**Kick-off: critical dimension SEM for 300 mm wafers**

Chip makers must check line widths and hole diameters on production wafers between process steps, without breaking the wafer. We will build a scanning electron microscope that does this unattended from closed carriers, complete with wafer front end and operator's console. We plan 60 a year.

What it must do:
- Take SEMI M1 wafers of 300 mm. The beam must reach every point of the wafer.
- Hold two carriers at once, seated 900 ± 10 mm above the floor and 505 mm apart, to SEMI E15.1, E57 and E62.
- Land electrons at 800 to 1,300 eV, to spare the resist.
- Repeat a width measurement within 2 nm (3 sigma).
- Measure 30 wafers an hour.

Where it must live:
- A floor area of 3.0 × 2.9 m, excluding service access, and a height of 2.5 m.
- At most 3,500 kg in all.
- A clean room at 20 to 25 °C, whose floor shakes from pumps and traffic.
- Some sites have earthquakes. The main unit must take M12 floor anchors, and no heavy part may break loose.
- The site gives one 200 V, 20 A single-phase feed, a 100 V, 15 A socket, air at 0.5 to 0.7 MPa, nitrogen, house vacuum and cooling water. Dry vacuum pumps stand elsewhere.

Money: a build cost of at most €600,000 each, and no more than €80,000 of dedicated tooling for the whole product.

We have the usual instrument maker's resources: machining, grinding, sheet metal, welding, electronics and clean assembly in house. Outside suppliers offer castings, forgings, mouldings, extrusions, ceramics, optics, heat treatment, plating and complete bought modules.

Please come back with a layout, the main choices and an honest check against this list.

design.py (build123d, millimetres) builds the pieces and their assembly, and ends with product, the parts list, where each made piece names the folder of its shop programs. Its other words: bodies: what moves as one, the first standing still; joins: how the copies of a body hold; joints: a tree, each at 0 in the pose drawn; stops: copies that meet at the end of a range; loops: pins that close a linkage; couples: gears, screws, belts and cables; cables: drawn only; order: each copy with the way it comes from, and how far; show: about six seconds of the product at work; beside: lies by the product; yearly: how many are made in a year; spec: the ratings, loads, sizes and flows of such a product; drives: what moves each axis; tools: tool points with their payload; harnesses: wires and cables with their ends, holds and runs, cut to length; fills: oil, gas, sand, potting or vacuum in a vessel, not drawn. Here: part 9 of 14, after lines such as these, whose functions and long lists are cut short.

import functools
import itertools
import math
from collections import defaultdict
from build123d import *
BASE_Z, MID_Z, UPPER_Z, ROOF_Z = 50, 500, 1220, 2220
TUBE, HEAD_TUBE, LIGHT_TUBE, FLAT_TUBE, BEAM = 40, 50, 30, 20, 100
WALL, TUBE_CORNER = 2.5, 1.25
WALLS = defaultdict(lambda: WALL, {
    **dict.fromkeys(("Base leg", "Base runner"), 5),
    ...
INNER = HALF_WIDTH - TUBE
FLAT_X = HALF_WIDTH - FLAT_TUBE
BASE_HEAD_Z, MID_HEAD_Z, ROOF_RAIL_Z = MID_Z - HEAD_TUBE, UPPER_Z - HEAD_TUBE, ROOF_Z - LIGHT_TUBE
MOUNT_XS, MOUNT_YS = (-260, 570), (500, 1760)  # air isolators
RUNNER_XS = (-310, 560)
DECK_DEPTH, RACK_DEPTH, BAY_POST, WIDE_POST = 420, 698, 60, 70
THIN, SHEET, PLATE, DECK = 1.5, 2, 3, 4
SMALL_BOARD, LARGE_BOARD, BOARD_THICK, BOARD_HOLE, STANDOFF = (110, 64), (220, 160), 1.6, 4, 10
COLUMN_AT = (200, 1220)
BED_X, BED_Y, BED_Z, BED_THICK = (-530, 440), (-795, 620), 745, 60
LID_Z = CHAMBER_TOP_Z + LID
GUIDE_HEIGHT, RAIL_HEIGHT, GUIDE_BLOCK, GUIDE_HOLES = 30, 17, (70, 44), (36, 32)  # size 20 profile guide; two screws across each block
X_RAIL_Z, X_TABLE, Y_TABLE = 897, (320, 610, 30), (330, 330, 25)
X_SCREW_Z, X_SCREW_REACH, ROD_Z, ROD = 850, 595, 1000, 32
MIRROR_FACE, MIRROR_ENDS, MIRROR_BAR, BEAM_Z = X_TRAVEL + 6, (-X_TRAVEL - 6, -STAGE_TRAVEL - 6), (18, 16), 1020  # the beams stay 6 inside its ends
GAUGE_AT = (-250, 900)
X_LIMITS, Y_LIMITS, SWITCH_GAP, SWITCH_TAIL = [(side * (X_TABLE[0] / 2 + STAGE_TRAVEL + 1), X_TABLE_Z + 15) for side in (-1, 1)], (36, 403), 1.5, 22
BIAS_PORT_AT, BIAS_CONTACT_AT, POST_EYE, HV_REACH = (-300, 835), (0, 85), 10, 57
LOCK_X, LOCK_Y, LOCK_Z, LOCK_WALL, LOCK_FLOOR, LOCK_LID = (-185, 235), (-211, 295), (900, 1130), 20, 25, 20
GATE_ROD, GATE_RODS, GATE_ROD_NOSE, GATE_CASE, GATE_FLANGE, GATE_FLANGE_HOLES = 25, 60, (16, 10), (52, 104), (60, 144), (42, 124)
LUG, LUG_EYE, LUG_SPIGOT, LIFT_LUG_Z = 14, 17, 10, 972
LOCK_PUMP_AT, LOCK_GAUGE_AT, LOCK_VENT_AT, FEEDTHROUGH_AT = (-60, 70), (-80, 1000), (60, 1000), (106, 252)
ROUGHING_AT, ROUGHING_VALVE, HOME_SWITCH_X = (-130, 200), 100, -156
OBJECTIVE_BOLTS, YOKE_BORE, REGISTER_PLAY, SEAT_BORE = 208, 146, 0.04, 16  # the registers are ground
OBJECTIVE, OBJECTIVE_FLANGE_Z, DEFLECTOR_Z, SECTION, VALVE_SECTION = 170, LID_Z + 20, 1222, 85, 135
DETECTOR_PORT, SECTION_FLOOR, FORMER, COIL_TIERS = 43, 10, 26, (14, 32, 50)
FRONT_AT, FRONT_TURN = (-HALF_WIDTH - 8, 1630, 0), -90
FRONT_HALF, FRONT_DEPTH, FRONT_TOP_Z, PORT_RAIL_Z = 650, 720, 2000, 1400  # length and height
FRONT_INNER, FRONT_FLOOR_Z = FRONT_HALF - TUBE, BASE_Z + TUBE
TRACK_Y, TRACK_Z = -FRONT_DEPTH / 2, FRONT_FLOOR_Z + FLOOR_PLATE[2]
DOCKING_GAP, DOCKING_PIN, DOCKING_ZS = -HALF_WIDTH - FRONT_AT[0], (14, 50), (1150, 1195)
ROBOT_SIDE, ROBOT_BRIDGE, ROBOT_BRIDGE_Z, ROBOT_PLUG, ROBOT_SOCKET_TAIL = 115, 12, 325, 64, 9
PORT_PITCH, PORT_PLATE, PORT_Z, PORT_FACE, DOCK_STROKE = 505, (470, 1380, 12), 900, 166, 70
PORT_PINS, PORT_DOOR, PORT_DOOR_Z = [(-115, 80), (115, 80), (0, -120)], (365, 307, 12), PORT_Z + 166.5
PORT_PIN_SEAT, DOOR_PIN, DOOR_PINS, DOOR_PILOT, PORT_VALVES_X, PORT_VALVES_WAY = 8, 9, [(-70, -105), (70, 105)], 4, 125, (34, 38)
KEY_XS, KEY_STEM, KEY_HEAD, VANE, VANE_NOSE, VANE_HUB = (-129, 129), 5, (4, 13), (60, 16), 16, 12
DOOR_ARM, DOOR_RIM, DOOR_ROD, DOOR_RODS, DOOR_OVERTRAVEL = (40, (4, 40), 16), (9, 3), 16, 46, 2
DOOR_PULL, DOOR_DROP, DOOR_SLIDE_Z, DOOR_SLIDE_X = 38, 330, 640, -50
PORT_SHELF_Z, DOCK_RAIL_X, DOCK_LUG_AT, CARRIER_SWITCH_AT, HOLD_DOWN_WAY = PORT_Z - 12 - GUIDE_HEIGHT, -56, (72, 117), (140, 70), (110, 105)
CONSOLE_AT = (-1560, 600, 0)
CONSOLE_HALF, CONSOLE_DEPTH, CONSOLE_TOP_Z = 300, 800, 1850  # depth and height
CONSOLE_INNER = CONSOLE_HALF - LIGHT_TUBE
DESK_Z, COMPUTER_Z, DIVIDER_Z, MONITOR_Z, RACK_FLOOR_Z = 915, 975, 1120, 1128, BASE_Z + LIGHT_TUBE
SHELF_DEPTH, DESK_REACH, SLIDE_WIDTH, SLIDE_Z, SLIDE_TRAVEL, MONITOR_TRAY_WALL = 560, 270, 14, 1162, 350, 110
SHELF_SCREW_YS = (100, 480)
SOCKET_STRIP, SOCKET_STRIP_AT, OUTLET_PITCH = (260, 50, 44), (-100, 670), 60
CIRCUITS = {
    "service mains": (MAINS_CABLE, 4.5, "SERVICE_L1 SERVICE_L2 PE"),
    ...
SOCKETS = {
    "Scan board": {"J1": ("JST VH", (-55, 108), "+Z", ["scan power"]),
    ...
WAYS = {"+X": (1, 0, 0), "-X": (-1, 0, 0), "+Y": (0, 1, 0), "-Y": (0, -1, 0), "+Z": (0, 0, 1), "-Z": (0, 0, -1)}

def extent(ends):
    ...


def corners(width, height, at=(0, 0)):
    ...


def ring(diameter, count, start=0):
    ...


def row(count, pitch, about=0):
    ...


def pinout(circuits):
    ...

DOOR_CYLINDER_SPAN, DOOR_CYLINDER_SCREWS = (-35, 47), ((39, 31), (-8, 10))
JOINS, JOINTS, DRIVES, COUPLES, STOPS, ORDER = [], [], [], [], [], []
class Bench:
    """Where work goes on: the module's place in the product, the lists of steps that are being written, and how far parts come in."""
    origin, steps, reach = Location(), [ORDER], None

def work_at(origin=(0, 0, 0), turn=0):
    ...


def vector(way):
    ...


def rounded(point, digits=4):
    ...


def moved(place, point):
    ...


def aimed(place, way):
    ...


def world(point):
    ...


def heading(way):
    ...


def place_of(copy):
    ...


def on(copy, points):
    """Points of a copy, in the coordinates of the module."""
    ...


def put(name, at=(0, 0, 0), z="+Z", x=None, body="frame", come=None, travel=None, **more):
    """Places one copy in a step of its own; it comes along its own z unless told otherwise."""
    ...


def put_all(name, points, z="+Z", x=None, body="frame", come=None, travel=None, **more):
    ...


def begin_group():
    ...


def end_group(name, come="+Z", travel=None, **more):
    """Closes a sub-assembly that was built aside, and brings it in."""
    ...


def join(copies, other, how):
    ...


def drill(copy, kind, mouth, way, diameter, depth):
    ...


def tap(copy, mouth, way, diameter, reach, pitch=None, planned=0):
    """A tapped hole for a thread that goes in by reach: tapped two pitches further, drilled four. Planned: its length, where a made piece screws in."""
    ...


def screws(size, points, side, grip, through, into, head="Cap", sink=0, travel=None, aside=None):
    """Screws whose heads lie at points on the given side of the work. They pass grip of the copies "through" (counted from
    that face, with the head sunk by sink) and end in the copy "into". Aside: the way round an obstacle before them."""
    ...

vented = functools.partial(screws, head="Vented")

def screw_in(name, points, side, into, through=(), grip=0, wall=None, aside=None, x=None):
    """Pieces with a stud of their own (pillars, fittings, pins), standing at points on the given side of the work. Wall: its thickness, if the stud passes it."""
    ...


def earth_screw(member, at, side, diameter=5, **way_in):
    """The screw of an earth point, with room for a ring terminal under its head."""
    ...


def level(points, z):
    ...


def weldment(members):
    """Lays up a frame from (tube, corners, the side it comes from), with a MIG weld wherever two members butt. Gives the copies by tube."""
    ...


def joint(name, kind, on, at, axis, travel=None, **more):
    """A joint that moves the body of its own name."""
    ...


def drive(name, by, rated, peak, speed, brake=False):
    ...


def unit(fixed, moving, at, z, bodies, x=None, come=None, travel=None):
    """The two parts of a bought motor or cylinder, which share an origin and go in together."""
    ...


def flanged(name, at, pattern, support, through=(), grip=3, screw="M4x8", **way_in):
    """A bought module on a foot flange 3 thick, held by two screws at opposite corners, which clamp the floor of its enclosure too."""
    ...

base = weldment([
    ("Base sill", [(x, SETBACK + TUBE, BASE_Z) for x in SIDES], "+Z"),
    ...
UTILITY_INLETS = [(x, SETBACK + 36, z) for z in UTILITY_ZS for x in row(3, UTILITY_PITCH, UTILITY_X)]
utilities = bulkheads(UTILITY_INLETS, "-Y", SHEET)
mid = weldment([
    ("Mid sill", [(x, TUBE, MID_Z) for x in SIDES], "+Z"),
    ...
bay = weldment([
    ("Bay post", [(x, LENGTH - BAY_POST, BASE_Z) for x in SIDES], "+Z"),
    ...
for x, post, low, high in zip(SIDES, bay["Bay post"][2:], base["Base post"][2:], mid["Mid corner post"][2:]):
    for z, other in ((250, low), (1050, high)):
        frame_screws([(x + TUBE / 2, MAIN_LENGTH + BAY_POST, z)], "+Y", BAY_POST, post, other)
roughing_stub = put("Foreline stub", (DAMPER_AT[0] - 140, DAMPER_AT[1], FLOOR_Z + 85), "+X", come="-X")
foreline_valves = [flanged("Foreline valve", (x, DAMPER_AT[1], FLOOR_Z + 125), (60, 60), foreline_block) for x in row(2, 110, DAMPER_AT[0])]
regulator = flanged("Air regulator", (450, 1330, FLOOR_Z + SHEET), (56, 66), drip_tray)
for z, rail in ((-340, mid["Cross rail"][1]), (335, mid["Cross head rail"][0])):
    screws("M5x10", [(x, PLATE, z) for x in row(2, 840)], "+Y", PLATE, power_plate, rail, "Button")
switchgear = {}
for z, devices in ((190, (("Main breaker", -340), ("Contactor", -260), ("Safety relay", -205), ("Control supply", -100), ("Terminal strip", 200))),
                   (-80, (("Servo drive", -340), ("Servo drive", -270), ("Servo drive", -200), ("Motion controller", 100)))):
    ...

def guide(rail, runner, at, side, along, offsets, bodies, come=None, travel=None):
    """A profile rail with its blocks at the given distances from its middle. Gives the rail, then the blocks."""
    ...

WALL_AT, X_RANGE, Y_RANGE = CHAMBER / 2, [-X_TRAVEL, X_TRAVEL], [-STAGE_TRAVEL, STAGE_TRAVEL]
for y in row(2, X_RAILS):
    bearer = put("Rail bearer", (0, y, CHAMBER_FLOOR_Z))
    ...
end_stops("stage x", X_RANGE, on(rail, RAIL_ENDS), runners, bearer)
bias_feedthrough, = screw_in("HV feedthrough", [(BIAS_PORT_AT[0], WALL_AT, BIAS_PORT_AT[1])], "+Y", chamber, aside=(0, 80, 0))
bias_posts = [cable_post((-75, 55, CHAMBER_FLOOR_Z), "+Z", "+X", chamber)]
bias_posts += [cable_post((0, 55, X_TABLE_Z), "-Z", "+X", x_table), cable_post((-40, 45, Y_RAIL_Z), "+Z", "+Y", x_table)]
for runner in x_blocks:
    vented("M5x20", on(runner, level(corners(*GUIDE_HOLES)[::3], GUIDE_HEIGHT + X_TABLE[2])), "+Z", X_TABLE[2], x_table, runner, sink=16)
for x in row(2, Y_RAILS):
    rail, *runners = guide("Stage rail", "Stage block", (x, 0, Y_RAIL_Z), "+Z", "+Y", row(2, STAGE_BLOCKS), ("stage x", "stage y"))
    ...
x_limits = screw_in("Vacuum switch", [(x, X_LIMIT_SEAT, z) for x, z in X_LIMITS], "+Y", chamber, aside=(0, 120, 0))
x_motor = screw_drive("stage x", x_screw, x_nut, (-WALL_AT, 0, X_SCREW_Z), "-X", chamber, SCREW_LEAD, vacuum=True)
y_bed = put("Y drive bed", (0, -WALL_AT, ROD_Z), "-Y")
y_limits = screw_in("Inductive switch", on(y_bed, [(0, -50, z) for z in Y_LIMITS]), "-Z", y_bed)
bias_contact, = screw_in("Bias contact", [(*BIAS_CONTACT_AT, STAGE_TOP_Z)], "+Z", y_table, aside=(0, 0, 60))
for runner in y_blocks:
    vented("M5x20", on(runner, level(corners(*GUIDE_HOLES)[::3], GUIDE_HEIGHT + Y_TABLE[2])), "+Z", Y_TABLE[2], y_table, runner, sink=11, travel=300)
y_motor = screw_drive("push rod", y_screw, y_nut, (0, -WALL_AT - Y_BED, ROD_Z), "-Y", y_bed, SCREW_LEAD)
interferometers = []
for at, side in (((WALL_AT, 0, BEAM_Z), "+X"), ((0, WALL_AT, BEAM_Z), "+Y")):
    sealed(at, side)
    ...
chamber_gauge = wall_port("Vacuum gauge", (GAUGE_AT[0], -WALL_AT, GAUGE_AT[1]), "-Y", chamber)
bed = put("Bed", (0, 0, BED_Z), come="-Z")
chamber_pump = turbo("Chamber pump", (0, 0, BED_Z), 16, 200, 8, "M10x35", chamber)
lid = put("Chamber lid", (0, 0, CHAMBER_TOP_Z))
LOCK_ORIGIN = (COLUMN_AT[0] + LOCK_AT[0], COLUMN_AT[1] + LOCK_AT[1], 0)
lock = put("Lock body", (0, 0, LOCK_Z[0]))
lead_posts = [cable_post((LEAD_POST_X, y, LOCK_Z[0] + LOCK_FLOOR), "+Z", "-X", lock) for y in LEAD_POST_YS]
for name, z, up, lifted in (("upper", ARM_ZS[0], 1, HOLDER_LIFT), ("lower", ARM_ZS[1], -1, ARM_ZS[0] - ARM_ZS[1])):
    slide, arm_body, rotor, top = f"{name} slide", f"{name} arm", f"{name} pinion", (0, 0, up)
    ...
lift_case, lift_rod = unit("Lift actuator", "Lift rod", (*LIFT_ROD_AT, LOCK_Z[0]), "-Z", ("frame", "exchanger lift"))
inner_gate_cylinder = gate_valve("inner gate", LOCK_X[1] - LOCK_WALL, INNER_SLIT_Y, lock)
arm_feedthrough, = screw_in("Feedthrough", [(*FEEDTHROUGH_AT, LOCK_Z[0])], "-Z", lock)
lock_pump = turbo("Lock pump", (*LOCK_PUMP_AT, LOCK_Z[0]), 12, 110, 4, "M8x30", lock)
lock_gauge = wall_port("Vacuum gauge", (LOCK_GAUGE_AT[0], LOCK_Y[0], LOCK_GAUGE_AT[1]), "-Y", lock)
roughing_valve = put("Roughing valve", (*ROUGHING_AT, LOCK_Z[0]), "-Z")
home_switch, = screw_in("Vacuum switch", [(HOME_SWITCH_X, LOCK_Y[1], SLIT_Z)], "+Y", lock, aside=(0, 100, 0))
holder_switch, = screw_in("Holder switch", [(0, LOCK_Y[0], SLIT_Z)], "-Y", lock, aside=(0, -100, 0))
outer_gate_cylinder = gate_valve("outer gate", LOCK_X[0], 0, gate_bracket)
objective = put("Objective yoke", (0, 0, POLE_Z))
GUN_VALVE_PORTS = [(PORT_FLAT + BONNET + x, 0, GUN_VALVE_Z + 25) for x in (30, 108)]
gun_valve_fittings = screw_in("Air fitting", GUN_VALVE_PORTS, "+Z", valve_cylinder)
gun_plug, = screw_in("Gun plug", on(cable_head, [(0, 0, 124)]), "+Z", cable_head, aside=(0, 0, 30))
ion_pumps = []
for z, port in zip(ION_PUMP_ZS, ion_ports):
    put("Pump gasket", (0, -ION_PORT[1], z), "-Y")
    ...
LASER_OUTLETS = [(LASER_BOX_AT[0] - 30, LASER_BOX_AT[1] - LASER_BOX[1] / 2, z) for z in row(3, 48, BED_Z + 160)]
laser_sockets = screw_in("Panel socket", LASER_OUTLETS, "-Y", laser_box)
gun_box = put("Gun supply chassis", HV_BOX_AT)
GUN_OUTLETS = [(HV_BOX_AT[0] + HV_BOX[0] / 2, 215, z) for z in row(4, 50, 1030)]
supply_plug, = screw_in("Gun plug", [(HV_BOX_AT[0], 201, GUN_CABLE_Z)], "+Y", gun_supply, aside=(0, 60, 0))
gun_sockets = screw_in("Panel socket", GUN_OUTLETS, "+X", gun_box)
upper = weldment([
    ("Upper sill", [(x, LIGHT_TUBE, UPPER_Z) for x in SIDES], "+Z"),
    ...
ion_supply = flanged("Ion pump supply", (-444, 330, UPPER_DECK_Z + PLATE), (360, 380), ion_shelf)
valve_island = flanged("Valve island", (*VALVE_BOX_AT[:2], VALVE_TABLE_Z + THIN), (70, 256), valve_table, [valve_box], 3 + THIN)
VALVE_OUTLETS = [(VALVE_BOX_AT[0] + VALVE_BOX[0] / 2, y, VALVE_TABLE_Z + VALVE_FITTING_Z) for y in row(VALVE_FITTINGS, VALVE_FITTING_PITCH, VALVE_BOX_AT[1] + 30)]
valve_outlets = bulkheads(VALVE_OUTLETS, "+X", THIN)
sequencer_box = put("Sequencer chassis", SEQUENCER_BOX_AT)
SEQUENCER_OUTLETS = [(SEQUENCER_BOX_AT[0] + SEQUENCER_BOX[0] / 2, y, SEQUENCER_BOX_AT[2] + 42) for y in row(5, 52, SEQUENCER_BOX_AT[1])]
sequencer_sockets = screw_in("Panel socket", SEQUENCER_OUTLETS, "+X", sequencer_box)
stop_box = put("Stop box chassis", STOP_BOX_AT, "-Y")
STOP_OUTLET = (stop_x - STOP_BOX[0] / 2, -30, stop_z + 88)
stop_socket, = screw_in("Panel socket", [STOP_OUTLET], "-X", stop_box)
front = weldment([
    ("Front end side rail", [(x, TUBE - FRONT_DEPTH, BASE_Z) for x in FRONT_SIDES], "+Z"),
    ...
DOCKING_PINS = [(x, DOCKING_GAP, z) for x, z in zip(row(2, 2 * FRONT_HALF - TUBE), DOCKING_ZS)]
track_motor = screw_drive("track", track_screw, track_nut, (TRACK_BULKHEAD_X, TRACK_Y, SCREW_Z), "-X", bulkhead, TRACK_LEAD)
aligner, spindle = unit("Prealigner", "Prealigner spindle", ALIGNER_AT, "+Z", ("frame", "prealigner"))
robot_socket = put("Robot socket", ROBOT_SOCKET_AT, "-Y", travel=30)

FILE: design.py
FRONT_PLACE, dock_plates, port_doors, port_air = Bench.origin, [], [], []

for number, x in enumerate(row(2, PORT_PITCH), 1):
    dock, hold, drop, pull_back = (f"port {number} {part}" for part in ("dock", "hold-down", "door lift", "door pull"))
    Bench.origin = FRONT_PLACE * Location((x, -FRONT_DEPTH - PORT_PLATE[2] - PORT_FACE, 0))
    inside = PORT_FACE + PORT_PLATE[2]
    begin_group()
    port_plate = put("Port plate", (0, PORT_FACE, BASE_Z + 5))
    shelf = put("Port shelf", (0, 0, PORT_SHELF_Z), come="-Y")
    screws("M8x20", [(u, inside, PORT_SHELF_Z - 15) for u in row(2, 340)], "+Y", PORT_PLATE[2], port_plate, shelf, sink=8)
    rail, *runners = guide("Dock rail", "Track block", (DOCK_RAIL_X, -DOCK_STROKE / 2, PORT_SHELF_Z), "+Z", "+Y", row(2, 100, DOCK_STROKE / 2), ("frame", dock))
    screws("M5x20", [(DOCK_RAIL_X, y, PORT_SHELF_Z + RAIL_HEIGHT) for y in (-125, -5)], "+Z", RAIL_HEIGHT, rail, shelf, sink=7)
    begin_group()
    dock_plates.append(put("Dock plate", (0, 0, PORT_Z), body=dock))
    join(put_all("Kinematic pin", level(PORT_PINS, PORT_Z), body=dock), dock_plates[-1], "press")
    lug = put("Rod lug", (*DOCK_LUG_AT, PORT_Z - 12), "-Z", "+Y", dock)
    join(lug, dock_plates[-1], "press")
    eye, = on(lug, [(-LUG / 2, 0, LUG_EYE)])
    dock_cylinder, piston = unit("Dock cylinder", "Dock piston", eye - (0, 80, 0), "-Y", ("frame", dock))
    hold_down = unit("Latch vane", "Latch key", (0, 0, PORT_Z - 12), "-Z", (dock, hold))
    tap(dock_plates[-1], (0, 0, PORT_Z - 12), "+Z", VANE_NOSE, 12, 1)
    end_group(dock)
    for runner in runners:
        screws("M5x10", on(runner, level(corners(*GUIDE_HOLES)[::3], GUIDE_HEIGHT + 12)), "+Z", 12, dock_plates[-1], runner, "Button", sink=8)
    screws("M5x20", level(corners(26, 70, (72, -25))[::3], PORT_SHELF_Z - 14), "-Z", 14, shelf, dock_cylinder)
    joint(dock, "slide", "frame", (0, 0, PORT_Z), "-Y", [0, DOCK_STROKE])
    drive(dock, (dock_cylinder, piston), 100, 100, 70)
    joint(hold, "hinge", dock, (0, 0, PORT_Z), "+Z", [0, 90])  # its key turns in the carrier's centre retaining feature, SEMI E47.1, before the dock moves
    drive(hold, hold_down, 1.8, 1.8, 180)
    rodless, slider = guide("Door lift cylinder", "Door lift slide", (DOOR_SLIDE_X, PORT_FACE, DOOR_SLIDE_Z - DOOR_DROP / 2), "-Y", "+Z", [DOOR_DROP / 2], ("frame", drop))
    screws("M5x20", on(rodless, [(u, 0, 36) for u in row(2, DOOR_DROP + 110)]), "-Y", 36, rodless, port_plate, sink=25)
    cylinder, piston = unit("Door cylinder", "Door piston", (0, PORT_FACE - 14, DOOR_SLIDE_Z), "-Y", (drop, pull_back))
    screws("M5x20", on(cylinder, [(20, *at) for at in DOOR_CYLINDER_SCREWS]), "+X", 40, cylinder, slider, sink=27)
    begin_group()
    port_doors.append(put("Port door", (0, PORT_FACE, PORT_DOOR_Z), body=pull_back))
    screw_in("Door pin", [(u, PORT_FACE + DOOR_PILOT, PORT_DOOR_Z + v) for u, v in DOOR_PINS], "-Y", port_doors[-1])
    keys = {f"port {number} {side} key": (u, inside, PORT_DOOR_Z) for side, u in zip(("left", "right"), KEY_XS)}
    vanes = {name: unit("Latch vane", "Latch key", at, "+Y", (pull_back, name)) for name, at in keys.items()}
    arm = put("Door arm", (0, inside, DOOR_SLIDE_Z), body=pull_back, come="+Y")
    screws("M5x10", [(0, inside + DOOR_ARM[2], z) for z in row(2, 70, PORT_DOOR_Z - 85)], "+Y", DOOR_ARM[2], arm, port_doors[-1], "Button", sink=DOOR_ARM[2] - 3.5)
    end_group(f"port {number} door", "+Y")
    screws("M8x30", [(0, inside + DOOR_ARM[1][1], z) for z in row(2, DOOR_RODS, DOOR_SLIDE_Z)], "+Y", extent(DOOR_ARM[1]), arm, piston, sink=20)
    valves = put("Port valves", (PORT_VALVES_X, PORT_FACE, DOOR_SLIDE_Z - DOOR_DROP / 2), "-Y")
    screws("M5x20", on(valves, [(0, v, 36) for v in row(2, 56)]), "-Y", 36, valves, port_plate, sink=25)
    carrier_switch, = screw_in("Proximity switch", [(*CARRIER_SWITCH_AT, PORT_SHELF_Z - 14)], "-Z", shelf, aside=(0, 0, -30))
    port_air.append((Bench.origin, valves, dock_cylinder, rodless, cylinder, carrier_switch, port_plate, arm, [case for case, _ in vanes.values()], hold_down[0], shelf))
    cover = put("Port cover", (0, PORT_FACE, PORT_SHELF_Z - 672), come="-Y")
    screws("M4x8", [(u, PORT_FACE - THIN, 520) for u in row(2, 342)], "-Y", THIN, cover, port_plate, "Button")
    joint(drop, "slide", "frame", (DOOR_SLIDE_X, PORT_FACE, DOOR_SLIDE_Z), "-Z", [0, DOOR_DROP], after={pull_back: DOOR_PULL})
    joint(pull_back, "slide", drop, (0, PORT_FACE, DOOR_SLIDE_Z), "+Y", [0, DOOR_PULL])
    STOPS.append({"joint": pull_back, "at": 0, "between": [port_doors[-1], port_plate]})
    drive(drop, (rodless, slider), 245, 245, 200, brake=True)  # an end lock holds it up without air
    drive(pull_back, (cylinder, piston), 245, 245, 50)
    for name, at in keys.items():
        tap(port_doors[-1], at, "-Y", VANE_NOSE, PORT_DOOR[2], 1)
        joint(name, "hinge", pull_back, at, "+Y", [0, 90])
        drive(name, vanes[name], 1.8, 1.8, 180)
    end_group(f"load port {number}", "-Y")
    for z, rail in zip((BASE_Z, PORT_RAIL_Z), front["Front end rail"]):
        screws("M6x20", [(u, PORT_FACE, z + TUBE / 2) for u in row(2, 400)], "-Y", PORT_PLATE[2], port_plate, rail)
Bench.origin = FRONT_PLACE

front_fascia = put("Front end fascia", (0, -FRONT_DEPTH, BASE_Z), come="-Y", travel=500)
for z, rail in ((BASE_Z + TUBE / 2, front["Front end rail"][0]), (FRONT_TOP_Z - TUBE / 2, front["Front end rail"][4])):
    screws("M4x8", [(x, -FRONT_DEPTH - THIN, z) for x in row(2, 1120)], "-Y", THIN, front_fascia, rail, "Button")
for k, side in enumerate((-1, 1)):
    x = side * (FRONT_HALF + THIN)
    begin_group()
    panel = put("Front end side", (x, TRACK_Y, (BASE_Z + FRONT_TOP_Z) / 2), (-side, 0, 0))
    latch = put("Panel latch", (side * FRONT_HALF, TRACK_Y, 330), (-side, 0, 0), (0, side, 0))
    screws("M4x8", [(x, y, 310) for y in row(2, 64, TRACK_Y)], (side, 0, 0), THIN, panel, latch, "Button")
    end_group(f"front end side {k + 1}", (side, 0, 0))
    for z, rail in ((BASE_Z + TUBE / 2, front["Front end side rail"][k]), (FRONT_TOP_Z - TUBE / 2, front["Front end side rail"][2 + k])):
        screws("M4x8", [(x, y, z) for y in row(2, 440, TRACK_Y)], (side, 0, 0), THIN, panel, rail, "Button")
end_group("front end", "-Y")
for (x, y, z), member in zip(DOCKING_PINS, (bay["Bay post"][0], mid["Mid left head"][0])):
    drill(member, "clearance", (x, y, z), "+Y", DOCKING_PIN[0] + 0.5, TUBE)
    put("Bulkhead nut", (x, y + TUBE, z), "+Y", travel=20)

# ---------------------------------------------------------------- console
work_at(CONSOLE_AT, FRONT_TURN)
begin_group()
CONSOLE_SIDES, CONSOLE_ENDS, CONSOLE_HEAD_Z = (-CONSOLE_HALF, CONSOLE_INNER), (0, CONSOLE_DEPTH - LIGHT_TUBE), CONSOLE_TOP_Z - LIGHT_TUBE
console = weldment([
    ("Console side rail", [(x, LIGHT_TUBE, z) for z in (BASE_Z, CONSOLE_HEAD_Z) for x in CONSOLE_SIDES], "+Z"),
    ("Console post", [(x, y, BASE_Z) for y in CONSOLE_ENDS for x in CONSOLE_SIDES], "+Z"),
    ("Console shelf rail", [(x, LIGHT_TUBE, DESK_Z - 32) for x in CONSOLE_SIDES], "+Z"),
    ("Console shelf rail", [(x, LIGHT_TUBE, DIVIDER_Z - 30) for x in CONSOLE_SIDES], "+Z"),
    ("Console cross rail", [(-CONSOLE_INNER, y, z) for z in (BASE_Z, CONSOLE_HEAD_Z) for y in CONSOLE_ENDS], "+Z"),
])
POST_XS = row(2, CONSOLE_HALF + CONSOLE_INNER)
console_floor = put("Console floor", (0, CONSOLE_DEPTH / 2, RACK_FLOOR_Z))
for x, rail in zip(POST_XS, console["Console side rail"]):
    screw_in("Console foot", [(x, y, BASE_Z) for y in row(2, 660, CONSOLE_DEPTH / 2)], "-Z", rail)
    screws("M5x10", [(x, CONSOLE_DEPTH / 2, RACK_FLOOR_Z + PLATE)], "+Z", PLATE, console_floor, rail, "Button")
image_processor = flanged("Image processor", (0, 300, RACK_FLOOR_Z + PLATE), (464, 380), console_floor)
socket_strip = flanged("Socket strip", (*SOCKET_STRIP_AT, RACK_FLOOR_Z + PLATE), (SOCKET_STRIP[0] + 22, 24), console_floor)


def console_deck(name, z, rails, ys):
    shelf = put(name, (0, 0, z), come="-Y", travel=600)
    for side, rail in zip((-1, 1), rails):
        screws("M4x8", [(side * (CONSOLE_INNER - SHEET), y, z - 14) for y in ys], (-side, 0, 0), SHEET, shelf, rail, "Button", travel=100)
    return shelf


desk = console_deck("Console desk", DESK_Z, console["Console shelf rail"][:2], (60, 270))
computer_shelf = console_deck("Computer shelf", COMPUTER_Z, console["Console shelf rail"][:2], SHELF_SCREW_YS)
console_bracket = put("Console stop bracket", (-236, 2, COMPUTER_Z))
screws("M4x8", [(x, 50, COMPUTER_Z + THIN) for x in row(2, 40, -236)], "+Z", THIN, console_bracket, computer_shelf, "Button")
put("Console stop plate", (-236, 2, COMPUTER_Z + 68), "-Y")
put("Stop button", (-236, 1, COMPUTER_Z + 68), "-Y")
put("Button nut", (-236, 2 + THIN, COMPUTER_Z + 68), "+Y")
console_deck("Computer shelf", DIVIDER_Z, console["Console shelf rail"][2:], SHELF_SCREW_YS)  # a second one covers the computer
workstation = put("Workstation", (48, 20, COMPUTER_Z), come="-Y", travel=500)
join(workstation, computer_shelf, "rests")
runners = []
for side, rail in zip((-1, 1), console["Console shelf rail"][2:]):
    channel, runner = unit("Slide channel", "Slide runner", (side * CONSOLE_INNER, 254, SLIDE_Z), (-side, 0, 0), ("frame", "monitor tray"))
    screws("M3x6", [(side * CONSOLE_HALF, y, SLIDE_Z) for y in row(2, 340 + 32 * side, 254)], (side, 0, 0), LIGHT_TUBE, rail, channel, "Button", sink=LIGHT_TUBE - WALL)
    runners.append(runner)
monitor_tray = put("Monitor tray", (0, 0, MONITOR_Z), body="monitor tray", come="-Y", travel=600)
for side, runner in zip((-1, 1), runners):
    screws("M4x8", [(side * (CONSOLE_INNER - SLIDE_WIDTH - SHEET), y, SLIDE_Z) for y in row(2, 400, 254)], (-side, 0, 0), SHEET, monitor_tray, runner, "Button", travel=100)
monitor = put("Monitor", (6, 100, MONITOR_Z + SHEET), body="monitor tray", come="-Y", travel=600)
join(monitor, monitor_tray, "rests")
join(put("Monitor screen", (6, 100, MONITOR_Z + SHEET + 241), body="monitor tray", come="-Y"), monitor, "glue")  # the face of its tube
# The slides lock shut, and their own end stops hold the drawn tray, until their levers are pressed
joint("monitor tray", "slide", "frame", (0, 254, SLIDE_Z), "-Y", [0, SLIDE_TRAVEL], holds_by=[channel, runner], comes_out=True)
keyboards = [put("Service keyboard", (-42, -40, DESK_Z), come="-Y"), put("Keyboard", (-50, -245, DESK_Z)), put("Mouse", (226, -52, DESK_Z), x=(-0.45, 1, 0), come="-Y")]
join(keyboards, desk, "rests")
for k, side in enumerate((-1, 1)):
    x = side * (CONSOLE_HALF + THIN)
    panel = put("Console side", (x, CONSOLE_DEPTH / 2, (BASE_Z + CONSOLE_TOP_Z) / 2), (-side, 0, 0), "-Y", come=(side, 0, 0), travel=60)
    for z, rail in zip((BASE_Z + 15, CONSOLE_TOP_Z - 15), console["Console side rail"][k::2]):
        screws("M4x8", [(x, y, z) for y in row(2, 560, CONSOLE_DEPTH / 2)], (side, 0, 0), THIN, panel, rail, "Button")
console_back = put("Console back", (0, CONSOLE_DEPTH, BASE_Z), come="+Y")
for z, rail in zip((BASE_Z + 15, CONSOLE_TOP_Z - 15), console["Console cross rail"][1::2]):
    screws("M4x8", [(x, CONSOLE_DEPTH + THIN, z) for x in row(2, 460)], "+Y", THIN, console_back, rail, "Button")
console_roof = put("Console roof", (0, 0, CONSOLE_TOP_Z))
console_door = put("Console door", (0, 0, (BASE_Z + DESK_Z - 30) / 2), "-Y")
for x, rail, post in zip(POST_XS, console["Console side rail"][2:], console["Console post"]):
    screws("M5x10", [(x, CONSOLE_DEPTH / 2, CONSOLE_TOP_Z + THIN)], "+Z", THIN, console_roof, rail, "Button")
    screws("M5x10", [(x, -THIN, z) for z in (BASE_Z + 60, DESK_Z - 60)], "-Y", THIN, console_door, post, "Button")
    tap(post, (x, 0, DESK_Z + 15), "+Y", 6, WALL)  # for the front trim
end_group("console", "-Y")


# ---------------------------------------------------------------- cables and hoses
HARNESSES = []
PLUG_LENGTH, UNION_NOSE, UNION_TAIL, FITTING_LENGTH = 24, 30, 22, 18
PLUGS = {"M8": 30, "M12": 40, "M17": 52, "M23": 64, "USB-A": 24, "pluggable": 10, "Micro-Fit": 8, "Mini-Fit": 11,
         "BNC": 28, "RJ45": 22, "C13": 44, "D-sub": 34, "ferrule": 5}  # how far they stand out of their sockets
BOARD_PLUGS = {"JST VH": 16.5, "JST XH": 10, "Micro-Fit": 17.5, "SMA": 23.5, "terminal block": 10}  # and from the middle of a board socket's pins
CORE_COLOURS, MAINS_COLOURS = "white brown green yellow grey pink blue red".split(), ["brown", "blue", "green-yellow"]


def port(copy, by, at, out, beyond=0, **more):
    """One end of a line, on a copy; beyond: how far its plug or union stands out from the point."""
    return {"on": copy, "by": by, "at": world(Vector(at) + vector(out) * beyond), "out": heading(out), **more}


def on_unit(copy, by, at, out, **more):
    """One end of a line, given in the coordinates of the piece that it lies on."""
    return {"on": copy, "by": by, "at": rounded(moved(place_of(copy), at)), "out": rounded(aimed(place_of(copy), out)), **more}


def drawn_plug(wall, socket, pins=4, shell="M12", length=PLUG_LENGTH):
    """The end of a line at the plug of a panel socket."""
    return {**on_unit(socket, f"{shell} {pins}", (0, 0, length), "+Z", drawn=socket, keyed="coded insert"), "on": wall}


def on_board(card, ref, **more):
    """The plug on a board's socket, and the circuits that it carries."""
    kind, at, out, circuits = SOCKETS[card.rpartition("-")[0]][ref]
    behind = Vector(*at, BOARD_THICK + 4 * (out != "+Z")) + vector(out) * BOARD_PLUGS[kind]
    return {"board": card, "ref": ref, "at": rounded(moved(place_of(card), behind)), "out": rounded(aimed(place_of(card), out)), **more}, *circuits


def tie(member, at, side, along="+Y", bundle=10, thick=DECK):
    """A cable tie round a bundle of the given diameter, through two holes in a sheet or in the side of a tube."""
    for offset in row(2, max(14, bundle + 3)):
        drill(member, "clearance", Vector(at) + vector(side).cross(vector(along)) * offset, -vector(side), 8, max(thick, WALLS[member.rpartition("-")[0]] + TUBE_CORNER))
    return tie_round(member, at, side, along, bundle)


def tie_round(member, at, side, along, bundle=10):
    """A long cable tie round a bundle and a post."""
    rise = bundle / 2 + max(0, bundle - 7) / 3  # several cables stack up higher than a round one
    return {"tie": member, "at": world(Vector(at) + vector(side) * rise), "along": heading(along)}


def line(name, kind, diameter, start, way, end, amps=0, **more):
    """A ready-made cable, fibre or hose, or an earth wire. It is led along the points and ties of way, and cut to their length."""
    holds, via, stretch, last = {}, ["a"], [], start
    for stop in [*way, end]:
        if isinstance(stop, dict):
            route = [last["at"], *stretch, stop["at"]]
            plugs = sum(PLUGS.get(tip.get("by", "tie").split()[0], 0) for tip in (last, stop) if "drawn" not in tip)
            label = "b" if stop is end else f"t{len(holds) + 1}"
            via += [round(1.015 * sum(map(math.dist, route, route[1:])) - plugs), *stretch, label]
            holds[label], stretch, last = stop, [], stop
        else:
            stretch.append(world(stop))
    contents = {"cables": [{"kind": kind, "d": diameter, "from": "a", "to": "b", **({"amps": amps} if amps else {})}]} if diameter else {"wires": [["PE", "a.1", "b.1", kind]]}
    HARNESSES.append({"name": name, "ends": {"a": start, "b": holds.pop("b")}, "holds": holds, "runs": [via], **contents, **more})


def loom(name, ends, holds, runs, slack=1.03, **contents):
    """A branched harness. Each run gives its ends and holds in turn, with the points between them; every stretch is cut to their length.
    Holds where runs part are named; the others stand in the run itself."""
    holds, laid = dict(holds), []
    for run in runs:
        first, *rest = run["via"] if isinstance(run, dict) else run
        via, route = [first], [(ends | holds)[first]["at"]]
        for stop in rest:
            if isinstance(stop, dict):
                label = f"t{len(holds) + 1}"
                holds[label], stop = stop, label
            route.append((ends | holds)[stop]["at"] if isinstance(stop, str) else world(stop))
            if isinstance(stop, str):
                plugs = sum(PLUGS.get(ends[tip].get("by", "board").split()[0], 0) for tip in (via[-1], stop) if tip in ends and "drawn" not in ends[tip])
                via += [round(slack * sum(map(math.dist, route, route[1:])) - plugs), *route[1:-1], stop]
                route = route[-1:]
        laid.append({**run, "via": via} if isinstance(run, dict) else via)
    ends = {label: {word: value for word, value in end.items() if word != "at" or "board" not in end} for label, end in ends.items()}
    HARNESSES.append({"name": name, "ends": ends, "holds": holds, "runs": laid, **contents})


def cabling(name, ends, holds, runs, **more):
    """A loom of cables. Each end is given with its circuits, in the order of its pins; a circuit's cable joins the two ends that have it."""
    cables = []
    for circuit in dict.fromkeys(circuit for _, *circuits in ends.values() for circuit in circuits):
        (kind, diameter), amps, _ = CIRCUITS[circuit]
        (a, before_a), (b, before_b) = [(label, len(pinout(circuits[:circuits.index(circuit)]))) for label, (_, *circuits) in ends.items() if circuit in circuits]
        nets = [] if "coax" in kind else pinout([circuit])
        colours = MAINS_COLOURS[-len(nets):] if "PE" in nets else CORE_COLOURS
        cores = [[net, str(before_a + pin), str(before_b + pin), colour, amps * (net != "PE")] for pin, (net, colour) in enumerate(zip(nets, colours), 1)]
        cables.append({"kind": kind, "d": diameter, "from": a, "to": b, **({"cores": cores} if cores else {})})
    loom(name, {label: end for label, (end, *_) in ends.items()}, holds, runs, 1.015, cables=cables, **more)


def bundled(*via):
    return {"via": via, "cover": "ties"}


def inner_leads(name, plug, sockets, way, **more):
    """Single wires from a plug in an enclosure to a row of panel sockets, one circuit to each. way: from each socket, a point of its branch and its fork."""
    end, *circuits = plug
    places = {circuit: place_of(socket).position for circuit, socket in zip(circuits, sockets)}
    last = places.pop(circuits[-1])
    along = last - places[circuits[0]]
    pins = [(circuit, pin, net) for circuit in circuits for pin, net in enumerate(pinout([circuit]), 1)]
    loom(name, {"plug": end, **{circuit: on_unit(socket, "solder", (0, 0, -6), "-Z", pitch=2) for circuit, socket in zip(circuits, sockets)}},
         {f"{circuit} fork": fork(at + way[1], along) for circuit, at in places.items()},
         [["plug", Vector(end["at"]) + Vector(end["out"]) * 22, *(f"{circuit} fork" for circuit in places), last + way[1], last + way[0], circuits[-1]],
          *([f"{circuit} fork", at + way[0], circuit] for circuit, at in places.items())],
         wires=[[net, f"plug.{k}", f"{circuit}.{pin}", f"AWG22 {CORE_COLOURS[pin - 1]}", CIRCUITS[circuit][1]] for k, (circuit, pin, net) in enumerate(pins, 1)], **more)


def fork(at, along, on_copy=None):
    """Where runs part: loose, or on an adhesive mount."""
    return {"at": world(at), "along": heading(along), **({"by": "glue", "on": on_copy} if on_copy else {})}


def in_series(net, start, windings, end, wire, amps):
    """Wires from one pin through windings in turn, and back to another."""
    stops = [start, *(f"{winding}.{lead}" for winding in windings for lead in (1, 2)), end]
    return [[f"{net}_{k}", a, b, wire, amps] for k, (a, b) in enumerate(zip(stops[::2], stops[1::2]), 1)]


def earth_point(member, at, side, out, **way_in):
    return port(earth_screw(member, at, side, **way_in), "ring M5", at, out, row=heading(side))


work_at()
COLUMN_FOOT = Vector(*COLUMN_AT)
signal = [port(sequencer_box, "M12 4", at, "+X", PLUG_LENGTH, drawn=plug) for at, plug in zip(SEQUENCER_OUTLETS, sequencer_sockets)]
air = [port(union, "fitting", at, "+X", UNION_NOSE) for at, union in zip(VALVE_OUTLETS, valve_outlets)]
fibre = [port(plug, "mould", COLUMN_FOOT + at, "-Y", PLUG_LENGTH) for at, plug in zip(LASER_OUTLETS, laser_sockets)]
SIGNAL_CABLE, EARTH_WIRE = "blue 4x0.34 cable", "6 mm2 green-yellow"

line("Pressure switch cable", SIGNAL_CABLE, 6, signal[0],
     [(700, 185, 1588), (702, 236, 1534), (702, 291, 1475), (705, 420, 1420), (655, 525, 1350), (622, 595, 1260), (635, 670, 1160), (652, 769, 1024), (655, 920, 875),
      (656, 985, 730), (640, 1020, 630), (530, 1070, 550), (490, 1140, 300), (452, 1210, 140)],
     port(regulator, "M12 4", (450, 1306, 130), "-Y"), 0.1)
line("Chamber gauge cable", SIGNAL_CABLE, 6, signal[2],
     [(698, 295, 1585), (697, 360, 1555), (695, 420, 1501), (680, 490, 1429), (645, 565, 1348), (608, 605, 1256), (625, 630, 1100), (661, 728, 998), (664, 889, 876),
      (662, 1010, 740), (650, 1050, 640), (400, 850, 620), (100, 620, 660), (0, 560, 800), (-48, 600, 895)],
     port(chamber_gauge, "M12 4", COLUMN_FOOT + (GAUGE_AT[0], -WALL_AT, GAUGE_AT[1]), "-Y", 123.9), 0.1)
line("Lock gauge cable", SIGNAL_CABLE, 6, signal[3],
     [(705, 340, 1580), (706, 400, 1530), (690, 500, 1435), (655, 575, 1350), (620, 622, 1256), (636, 645, 1105), (669, 735, 1005), (673, 895, 885), (666, 1040, 745),
      (645, 1085, 615), (300, 900, 595), (-400, 760, 620), (-500, 780, 850), (-515, 845, 995)],
     port(lock_gauge, "M12 4", Vector(LOCK_ORIGIN) + (LOCK_GAUGE_AT[0], LOCK_Y[0], LOCK_GAUGE_AT[1]), "-Y", 123.9), 0.1)
line("Gun supply control cable", SIGNAL_CABLE, 6, signal[4],
     [(705, 385, 1598), (700, 460, 1540), (620, 540, 1380), (565, 570, 1255), (575, 460, 1100), (630, 350, 965), (685, 295, 960), (708, 240, 1030)],
     port(gun_box, "M12 4", GUN_OUTLETS[2], "+X", PLUG_LENGTH, drawn=gun_sockets[2]), 0.1)
line("Stop button cable", "white 4x0.75 cable", 8, port(stop_box, "M12 4", STOP_OUTLET, "-X", PLUG_LENGTH, drawn=stop_socket),
     [(190, -30, 1542), (125, -30, 1530), (92, -30, 1480), (120, -30, 1399), (136, -25, 1307), (150, 45, 1265), (100, 510, 1275), (70, 590, 1240), (-100, 640, 1190),
      (-590, 700, 1190), tie(mid["Mid left head"][0], (-INNER, 820, 1195), "+X"), (-640, 1000, 1195),
      *(tie(mid["Mid left head"][0], (-INNER, y, 1195), "+X") for y in (1280, 1700)), (-640, 1880, 1140), (-560, 1975, 1160), (-260, 1990, 1200)],
     port("Safety relay-1", "pluggable 5.08 4", switchgear["Safety relay-1"] + (0, 57, 50), "+Z"), 0.1)

line("Inner gate tube", "red PU hose", 6, air[4],
     [(716, 304, 1405), (695, 290, 1365), (655, 266, 1335), (630, 252, 1285), (610, 330, 1262), (586, 520, 1264), (585, 590, 1225), (635, 752, 1145), (638, 765, 1023),
      (636, 743, 905), (600, 680, 820), (400, 750, 760), (0, 785, 758), (-200, 790, 765), (-254, 900, 790)],
     port(inner_gate_cylinder, "fitting", *on(inner_gate_cylinder, [(0, GATE_CASE[1] / 2, 100)]), "-Y"))
line("Outer gate tube", "red PU hose", 6, air[6],
     [(718, 385, 1405), (698, 350, 1365), (650, 312, 1315), (630, 350, 1272), (602, 515, 1264), (598, 580, 1222), (642, 738, 1140), (640, 752, 1023), (636, 728, 905),
      (590, 665, 825), (400, 722, 765), fork((200, 735, BED_Z + 3), "-X", bed), (0, 740, 752), (-250, 750, 762), (-520, 830, 785), (-646, 1100, 800)],
     port(outer_gate_cylinder, "fitting", *on(outer_gate_cylinder, [(0, GATE_CASE[1] / 2, 100)]), "-Y"))
for name, cylinder, y, way in (
        ("Inner gate opening tube", inner_gate_cylinder, 64,
         [(420, 298, 1422), (375, 318, 1442), (342, 323, 1446), (300, 330, 1436), (240, 400, 1400), (208, 520, 1345), (166, 612, 1298), (148, 627, 1250), (112, 628, 1120), (40, 690, 900),
          (-100, 760, 810), (-215, 815, 795), (-238, 920, 786), (-242, 1130, 784)]),
        ("Outer gate opening tube", outer_gate_cylinder, 32,
         [(420, 268, 1424), (380, 312, 1450), (342, 323, 1455), (296, 322, 1446), (228, 392, 1406), (194, 520, 1348), (152, 610, 1300), (134, 625, 1250), (94, 620, 1120), (20, 670, 900),
          (-120, 730, 810), (-280, 765, 795), (-505, 850, 790), (-630, 1100, 784)])):
    line(name, "yellow PU hose", 6, on_unit(valve_island, "fitting", (-45, y, 28), "-X", after=valve_outlets[0]), way, on_unit(cylinder, "fitting", (14, GATE_CASE[1] / 2, 114), "+Y"))
line("Foreline valve tube", "red PU hose", 6, air[5],
     [(718, 346, 1402), (695, 330, 1355), (662, 318, 1300), (652, 380, 1264), (622, 520, 1275), (615, 575, 1225), (660, 740, 1160),
      tie(mid["Mid flat post"][0], (FLAT_X, 965, 1150), "-X"), tie(mid["Mid light post"][0], (FLAT_X, 1370, 1150), "-X"),
      tie(mid["Mid post"][0], (INNER, 1755, 1130), "-X"), (620, 1862, 1020), (560, 1862, 600), (530, 1840, 350)],
     port(foreline_valves[1], "fitting", *on(foreline_valves[1], [(23, 0, 85)]), "+X"))
for name, k, way in (("Gun valve opening tube", 0, [(455, 1230, 1608), (555, 1262, 1545), (600, 1240, 1410), (610, 1190, 1345), (635, 1080, 1315), (675, 820, 1315), tie(upper["Upper flat post"][1], (FLAT_X, RACK_DEPTH + 25, 1320), "-X", "-Y", 6), (680, 620, 1315), (666, 420, 1305), (712, 220, 1350), (718, 150, 1408)]),
                     ("Gun valve closing tube", 1, [(542, 1220, 1600), (600, 1220, 1567), (665, 1220, 1517), (688, 1220, 1439), (668, 1215, 1336), (660, 1130, 1285), (680, 820, 1280), tie(upper["Upper flat post"][1], (FLAT_X, RACK_DEPTH + 25, 1285), "-X", "-Y", 6), (682, 620, 1283), (666, 420, 1285), (722, 260, 1355), (720, 190, 1408)])):
    line(name, "grey PU hose", 6, port(gun_valve_fittings[k], "fitting", COLUMN_FOOT + GUN_VALVE_PORTS[k], "+Z", FITTING_LENGTH), way, air[k])
for name, k, way in (("Air inlet tube", 2, [(-175, 150, 138), (-415, 140, 120)]), ("Nitrogen inlet tube", 0, [(-318, 152, 140), (-420, 156, 135)])):
    line(name, "blue PU hose", 6, port(utilities[k], "fitting", UTILITY_INLETS[k], "-Y", UNION_NOSE), way, {"by": "open", "at": (-560, way[-1][1], 150), "out": WAYS["+X"]})
line("Air feed tube", "grey PU hose", 6, port(utilities[2], "fitting", UTILITY_INLETS[2], "+Y", UNION_TAIL), [(-150, 400, 140), (80, 800, 115), (230, 1280, 125)],
     port(regulator, "fitting", *on(regulator, [(-110, 0, 28)]), "-X"))
line("Valve island feed tube", "grey PU hose", 6, port(regulator, "fitting", *on(regulator, [(76, 0, 28)]), "+X"),
     [(575, 1300, 130), (590, 1040, 126), (600, 780, 126), (530, 660, 220), (480, 625, 560), (320, 600, 660), (320, 605, 780), (400, 620, 1100), (450, 590, 1255),
      (520, 330, 1300), (680, 200, 1335), (730, 215, 1390)],
     air[2])
for name, pump, outlet, valve, way in (("Chamber foreline", chamber_pump, (0, 120, 180), foreline_valves[1], [(200, 990, 525), (210, 950, 380), (250, 1100, 270), (410, 1550, 257)]),
                                       ("Lock foreline", lock_pump, (0, 78, 129.6), foreline_valves[0], [(-495, 1150, 720), (-480, 1090, 480), (-380, 1150, 300), (0, 1400, 257),
                                       (290, 1600, 257)])):
    line(name, "grey stainless bellows hose KF25", 28, port(pump, "fitting", *on(pump, [outlet]), "-Y"), way, port(valve, "fitting", *on(valve, [(0, -50, 32)]), "-Y"))

line("Roughing line", "grey stainless bellows hose KF25", 28, on_unit(roughing_valve, "fitting", (0, 0, ROUGHING_VALVE), "+Z"),
     [(-565, 1480, 600), (-555, 1485, 360), (-440, 1510, 210), (-170, 1590, 185), (-20, 1740, 185), (110, 1815, 185)], on_unit(roughing_stub, "fitting", (0, 0, 0), "-Z"))
line("Gun cable", "black high-voltage cable", 14, on_unit(supply_plug, "mould", (0, 0, 12), "+Z"),
     [(493, 255, 1050), (485, 330, 1070), (300, 520, 1150), (140, 580, 1255), (120, 500, 1500), (170, 490, 1690), (200, 610, 1748), (200, 748, 1806), (200, 878, 1890), (200, 1054, 2050),
      (200, 1175, 2100)],
     port(gun_plug, "mould", *on(gun_plug, [(0, 0, 12)]), "+Z"), 2.4)
for name, k, side, way in (("Column ion pump cable", 0, -1, [(60, 1000, 1540), (-300, 830, 1400), (-475, 660, 1393)]),
                           ("Gun ion pump cable", 1, 1, [(288, 1015, 1735), (270, 930, 1720), (100, 850, 1600), (-300, 800, 1450), (-405, 640, 1393)])):
    line(name, "white high-voltage cable", 6, port(ion_pumps[k], "mould", *on(ion_pumps[k], [(45 * side, 0, 73)]), (side, 0, 0)), way,
         port(ion_supply, "mould", *on(ion_supply, [(35 * side, 210, 140)]), "+Y"), 0.01)
line("X interferometer fibre", "grey fibre", 3, fibre[2], [(535, 405, 970), (615, 425, 959), (645, 560, 940), (622, 680, 980), (605, 790, 1020), (605, 860, 1020)],
     port(interferometers[0], "mould", COLUMN_FOOT + (WALL_AT + 15, -23, BEAM_Z), "-Y"))
line("Y interferometer fibre", "grey fibre", 3, fibre[1],
     [(475, 400, 940), (495, 440, 1015), (565, 560, 1005), (600, 750, 1060), (605, 860, 1060), (614, 1600, 1060), (570, 1660, 1040)],
     port(interferometers[1], "mould", COLUMN_FOOT + (23, WALL_AT + 15, BEAM_Z), "+X"))

runner, OVER_SILL = base["Base runner"][3], [(0, 0, 60), (400, 0, 0)]
line("Upper frame earth", EARTH_WIRE, 0, earth_point(upper["Upper sill"][1], (INNER, 788, UPPER_Z + 15), "-X", "-Z"),
     [(664, 790, 1160), (682, 827, 997), (676, 853, 761), (662, 870, 600), (640, 865, 520)], earth_point(runner, (640, 805, MID_Z), "+Z", "+Y", path=OVER_SILL))

line("Chamber earth", EARTH_WIRE, 0, earth_point(lid, (585, 1374, LID_Z), "+Z", "+X", path=[(0, 0, 100), (0, -80, 0), (300, 0, 0)]),
     [(660, 1374, 1170), (665, 1352, 1040), (665, 1298, 966), (665, 1388, 793), (665, 1365, 674), (650, 1270, 540)],
     earth_point(runner, (640, 1200, MID_Z), "+Z", "+Y", path=OVER_SILL))
line("Column earth", EARTH_WIRE, 0,
     earth_point(objective, COLUMN_FOOT + (*ring(OBJECTIVE_BOLTS, 1, 30)[0], OBJECTIVE_FLANGE_Z), "+Z", (*ring(2, 1, 30)[0], 0), path=[(0, 0, 70), (420, 0, 0)]),
     [(345, 1304, 1203), (450, 1365, 1192), (600, 1425, 1194), (645, 1432, 1170), (648, 1415, 1070), (650, 1345, 965), (652, 1395, 830), (654, 1330, 690), (652, 1220, 590),
      (642, 1175, 520)],
     earth_point(runner, (640, 1120, MID_Z), "+Z", "+Y", path=OVER_SILL))
line("Site earth", EARTH_WIRE, 0, earth_point(runner, (630, 1213, BASE_HEAD_Z), "-Z", "+X"), [(675, 1213, 414), (700, 1220, 290), (722, 1180, 170)],
     {"by": "open", "at": (724, 1090, 60), "out": WAYS["+Z"]})


def terminal(device, x, z, by="pluggable 5.08 8", y=40):
    """A plug in the top or bottom of a device on the power plate."""
    return port(device, by, switchgear[device] + (x, y, z), (0, 0, z), row=WAYS["+Y"], fitted_in_place=True)


MOTOR_CABLE, CONTROL_CABLE, left_runner = "grey servo cable with brake and encoder pairs", "grey 8x0.34 cable", base["Base runner"][2]
line("Stage x motor cable", MOTOR_CABLE, 9, terminal("Servo drive-1", 0, -80),
     [(-340, 1975, 520), (-335, 1890, 425), (-325, 1720, 430), *(tie(left_runner, (RUNNER_XS[0], y, 475), "-X") for y in (1580, 1150)), (-345, 1010, 580),
      (-350, 1010, 790), (-332, 1080, 848)],
     port(x_motor, "M17 8", *on(x_motor, [(-30, 0, 50)]), "-Y"), 1.6)
line("Stage y motor cable", MOTOR_CABLE, 9, terminal("Servo drive-2", 0, -80),
     [(-265, 1975, 520), (-210, 1890, 425), (-195, 1720, 430), *(tie(left_runner, (RUNNER_XS[0] + BEAM, y, 475), "+X") for y in (1580, 1150, 740)), (-150, 600, 560),
      (100, 380, 640), (198, 258, 820)],
     port(y_motor, "M17 8", *on(y_motor, [(0, -30, 50)]), "-Z"), 1.6)
line("Track motor cable", MOTOR_CABLE, 9, terminal("Servo drive-3", 0, -80),
     [(-205, 1985, 560), (-420, 2080, 220), (-650, 2110, 145), (-790, 2120, 145), (-850, 2225, 180),
      *(fork((x, FRONT_AT[1] + FRONT_HALF - 4.5, 165), "-X", "Front end side-1") for x in (-940, -1050)), (-1105, 2262, 156), (-1130, 2215, 152), (-1138, 2165, 152),
      (-1134, 2126, 148)],
     port(track_motor, "mould", *on(track_motor, [(-30, 0, 25)]), "-X"), 1.6)
line("Lift actuator cable", CONTROL_CABLE, 7, terminal("Motion controller-1", -80, -65),
     [(20, 1975, 520), (-10, 1890, 425), (-150, 1690, 420), (-400, 1600, 430), (-468, 1490, 620)], port(lift_case, "M12 8", *on(lift_case, [(0, 0, 140)]), "-Z"), 0.5)
line("Arm motors cable", CONTROL_CABLE, 7, terminal("Motion controller-1", -50, -65),
     [(50, 1975, 510), (20, 1890, 410), (-140, 1670, 405), (-350, 1640, 420), (-385, 1580, 600), (-350, 1540, 730), (-331, 1532, 800)],
     port(arm_feedthrough, "M12 8", *on(arm_feedthrough, [(0, 0, 14)]), "-Z"), 0.4)
for k, (name, y, way) in enumerate((("Upper", -3, [(165, 246, 1060), (192, 254, 1030), (196, 260, 985), (176, 261, 944)]),
                                    ("Lower", 3, [(160, 243, 984), (184, 243, 976), (190, 243, 957), (174, 243, 938)]))):
    stepper = f"Stepper case-{k + 1}"
    phases = [[f"{name.upper()}_ARM_{phase}", str(pin), str(4 * k + pin), colour, 0.4]
              for pin, (phase, colour) in enumerate(zip(("A+", "A-", "B+", "B-"), CORE_COLOURS), 1)]
    loom(f"{name} arm motor lead",
         {"motor": port(stepper, "mould", *on(stepper, [(14, 0, 22)]), "+X"),
          "wall": port(arm_feedthrough, "solder", *on(arm_feedthrough, [(0, y, -LOCK_FLOOR - 3)]), "+Z", pitch=1, fitted_in_place=True)},
         {}, [["motor", *(Vector(LOCK_ORIGIN) + point for point in way), lead_posts[k], *on(arm_feedthrough, [(10, 1.5 * y, -LOCK_FLOOR - 17)]), "wall"]], 1.02,
         cables=[{"kind": "white 4x0.08 PTFE flex cable", "d": 2, "from": "motor", "to": "wall", "cores": phases}], after=arm_feedthrough)
line("Prealigner cable", CONTROL_CABLE, 7, terminal("Motion controller-1", 60, -65),
     [(155, 1985, 560), (-200, 2060, 220), (-640, 2085, 150), (-750, 2090, 155), (-790, 2140, 300), (-810, 2210, 560), (-1020, 2222, 880),
      tie(front["Front end side rail"][4], (-1048, FRONT_AT[1] + FRONT_INNER, 980), "-Y", "+Z", 7), (-1040, 2228, 1025), (-1000, 2236, 1045), (-925, 2242, 1042),
      (-878, 2220, 1040)],
     port(aligner, "M12 8", *on(aligner, [(-40, 40, 30)]), "+Y"), 1.3)
line("Robot feed cable", "grey 8x0.75 cable", 9, terminal("Terminal strip-1", 60, -29),
     [(262, 1980, 900), (262, 1985, 520), (132, 1934, 442), (40, 1860, 420), (-115, 1715, 430), (-216, 1665, 441),
      tie(left_runner, (MOUNT_XS[0], 1660, BASE_HEAD_Z), "-Z", "-X"), (-310, 1661, 443), (-410, 1665, 460), (-495, 1655, 500), (-555, 1635, 555), (-645, 1570, 670),
      (-697, 1550, 700)],
     on_unit(robot_socket, "mould", (0, 0, -ROBOT_SOCKET_TAIL), "-Z"), 2)

SWITCH_CABLE, REED_CABLE = "black 3x0.25 cable", ("black 4x0.14 cable", 3.5)


def limit_loom(name, switches, ways, meeting, trunk, plug, ties=(), labels=("low", "high")):
    """The two switches of an axis, to one plug of the motion controller."""
    ends = {label: on_unit(switch, "mould", (0, 0, SWITCH_TAIL), "+Z") for label, switch in zip(labels, switches)}
    cores = [[["+24V", str(pin), "1", "brown", 0.02], ["0V", str(pin + 1), "3", "blue", 0.02], [f"SWITCH_{label.upper()}", str(pin + 2), "4", "black", 0.01]]
             for label, pin in zip(ends, (1, 5))]
    loom(name, {**ends, "plug": plug}, {"fork": meeting, **{f"t{k}": hold for k, hold in enumerate(ties, 1)}},
         [*([label, *way, "fork"] for label, way in zip(ends, ways)), ["fork", *trunk, "plug"]],
         cables=[{"kind": SWITCH_CABLE, "d": 3.5, "from": "plug", "to": label, "cores": wires} for label, wires in zip(ends, cores)])


limit_loom("Stage x limit cables", x_limits, [[(-115, 1675, 925), (-60, 1690, 770), (170, 1700, 752)], [(515, 1675, 925), (460, 1690, 770), (250, 1700, 752)]],
           fork((210, 1760, BED_Z + 3.5), "+Y", bed), [(212, 1845, 750), (220, 1880, 680), (222, 1895, 605), (220, 1940, 592), (195, 1973, 630)],
           terminal("Motion controller-1", 88, -65))
limit_loom("Stage y limit cables", y_limits, [[(200, 775, 900), (160, 660, 915), (165, 605, 942)], [(200, 426, 900), (160, 540, 915), (165, 595, 942)]],
           fork((225, 600, ROD_Z - 53.5), "+X", y_bed),
           [(270, 605, 935), (290, 660, 760), (330, 690, 560), (520, 720, 478), "t1", "t2", "t3", (510, 1660, 480), (420, 1685, 505), (330, 1735, 545), (305, 1870, 570), (285, 1935, 582),
            (220, 2010, 585), (130, 1985, 630)],
           terminal("Motion controller-1", 25, -65), [tie(base["Base runner"][3], (RUNNER_XS[1], y, 475), "-X") for y in (860, 1250, 1580)])
limit_loom("Exchanger switch cables", (home_switch, holder_switch),
           [[(-585, 1625, 1030), (-500, 1645, 900), (-340, 1640, 775), (-305, 1655, 752)],
            [(-437, 1020, 1030), (-445, 1018, 950), (-450, 1050, 875), (-445, 1130, 852), (-420, 1280, 872), fork((-400, 1400, LOCK_Z[0] - 1.75), "+Y", lock),
             (-398, 1480, 890), (-380, 1580, 840), (-320, 1620, 775), (-300, 1650, 752)]],
           fork((-300, 1690, BED_Z + 3.5), "+Y", bed), [(-296, 1845, 750), (-270, 1880, 680), (-215, 1895, 605), (-205, 1940, 592), (-130, 1995, 560), (20, 2000, 575), (62, 1978, 635)],
           {**terminal("Motion controller-1", -31, -65), "keyed": "coding pin"}, labels=("home", "holder"))
track_limit_plug = terminal("Motion controller-1", -12, -65)

# Inside the vacuum core
work_at((*COLUMN_AT, 0))
loom("Wafer bias lead",
     {"wall": port(bias_feedthrough, "solder", *on(bias_feedthrough, [(0, 0, -HV_REACH)]), "-Y"),
      "stage": port(bias_contact, "solder", *on(bias_contact, [(0, 1, -Y_TABLE[2] - POST_EYE)]), "+Y")},
     dict(zip(("floor", "under x", "on x", "under y"), bias_posts)),
     [["wall", (-305, 310, 828), (-338, 250, 815), (-338, 160, 815), (-280, 90, 815), (-130, 55, 818), "floor", (100, 55, 820), (134, 55, 834), (148, 55, 868),
       (134, 55, 903), (100, 55, 917), "under x", (-25, 58, 917), (-40, 85, 925), (-40, 98, 945), (-40, 80, 965), "on x", (-40, -60, 967), (-28, -90, 969), (2, -103, 972),
       (33, -90, 975), (45, -60, 977), "under y", (43, 102, 977), (22, 120, 977), (2, 102, 977), "stage"]],
     1.01, wires=[["WAFER_BIAS", "wall.1", "stage.1", "AWG20 red PTFE flex", 0.001]], after="@y table")

FINE_WIRE, LENS_WIRE = "AWG30 white PTFE", "AWG26 red PTFE"
tier_z = [DEFLECTOR_Z - 3 + z for z in COIL_TIERS]
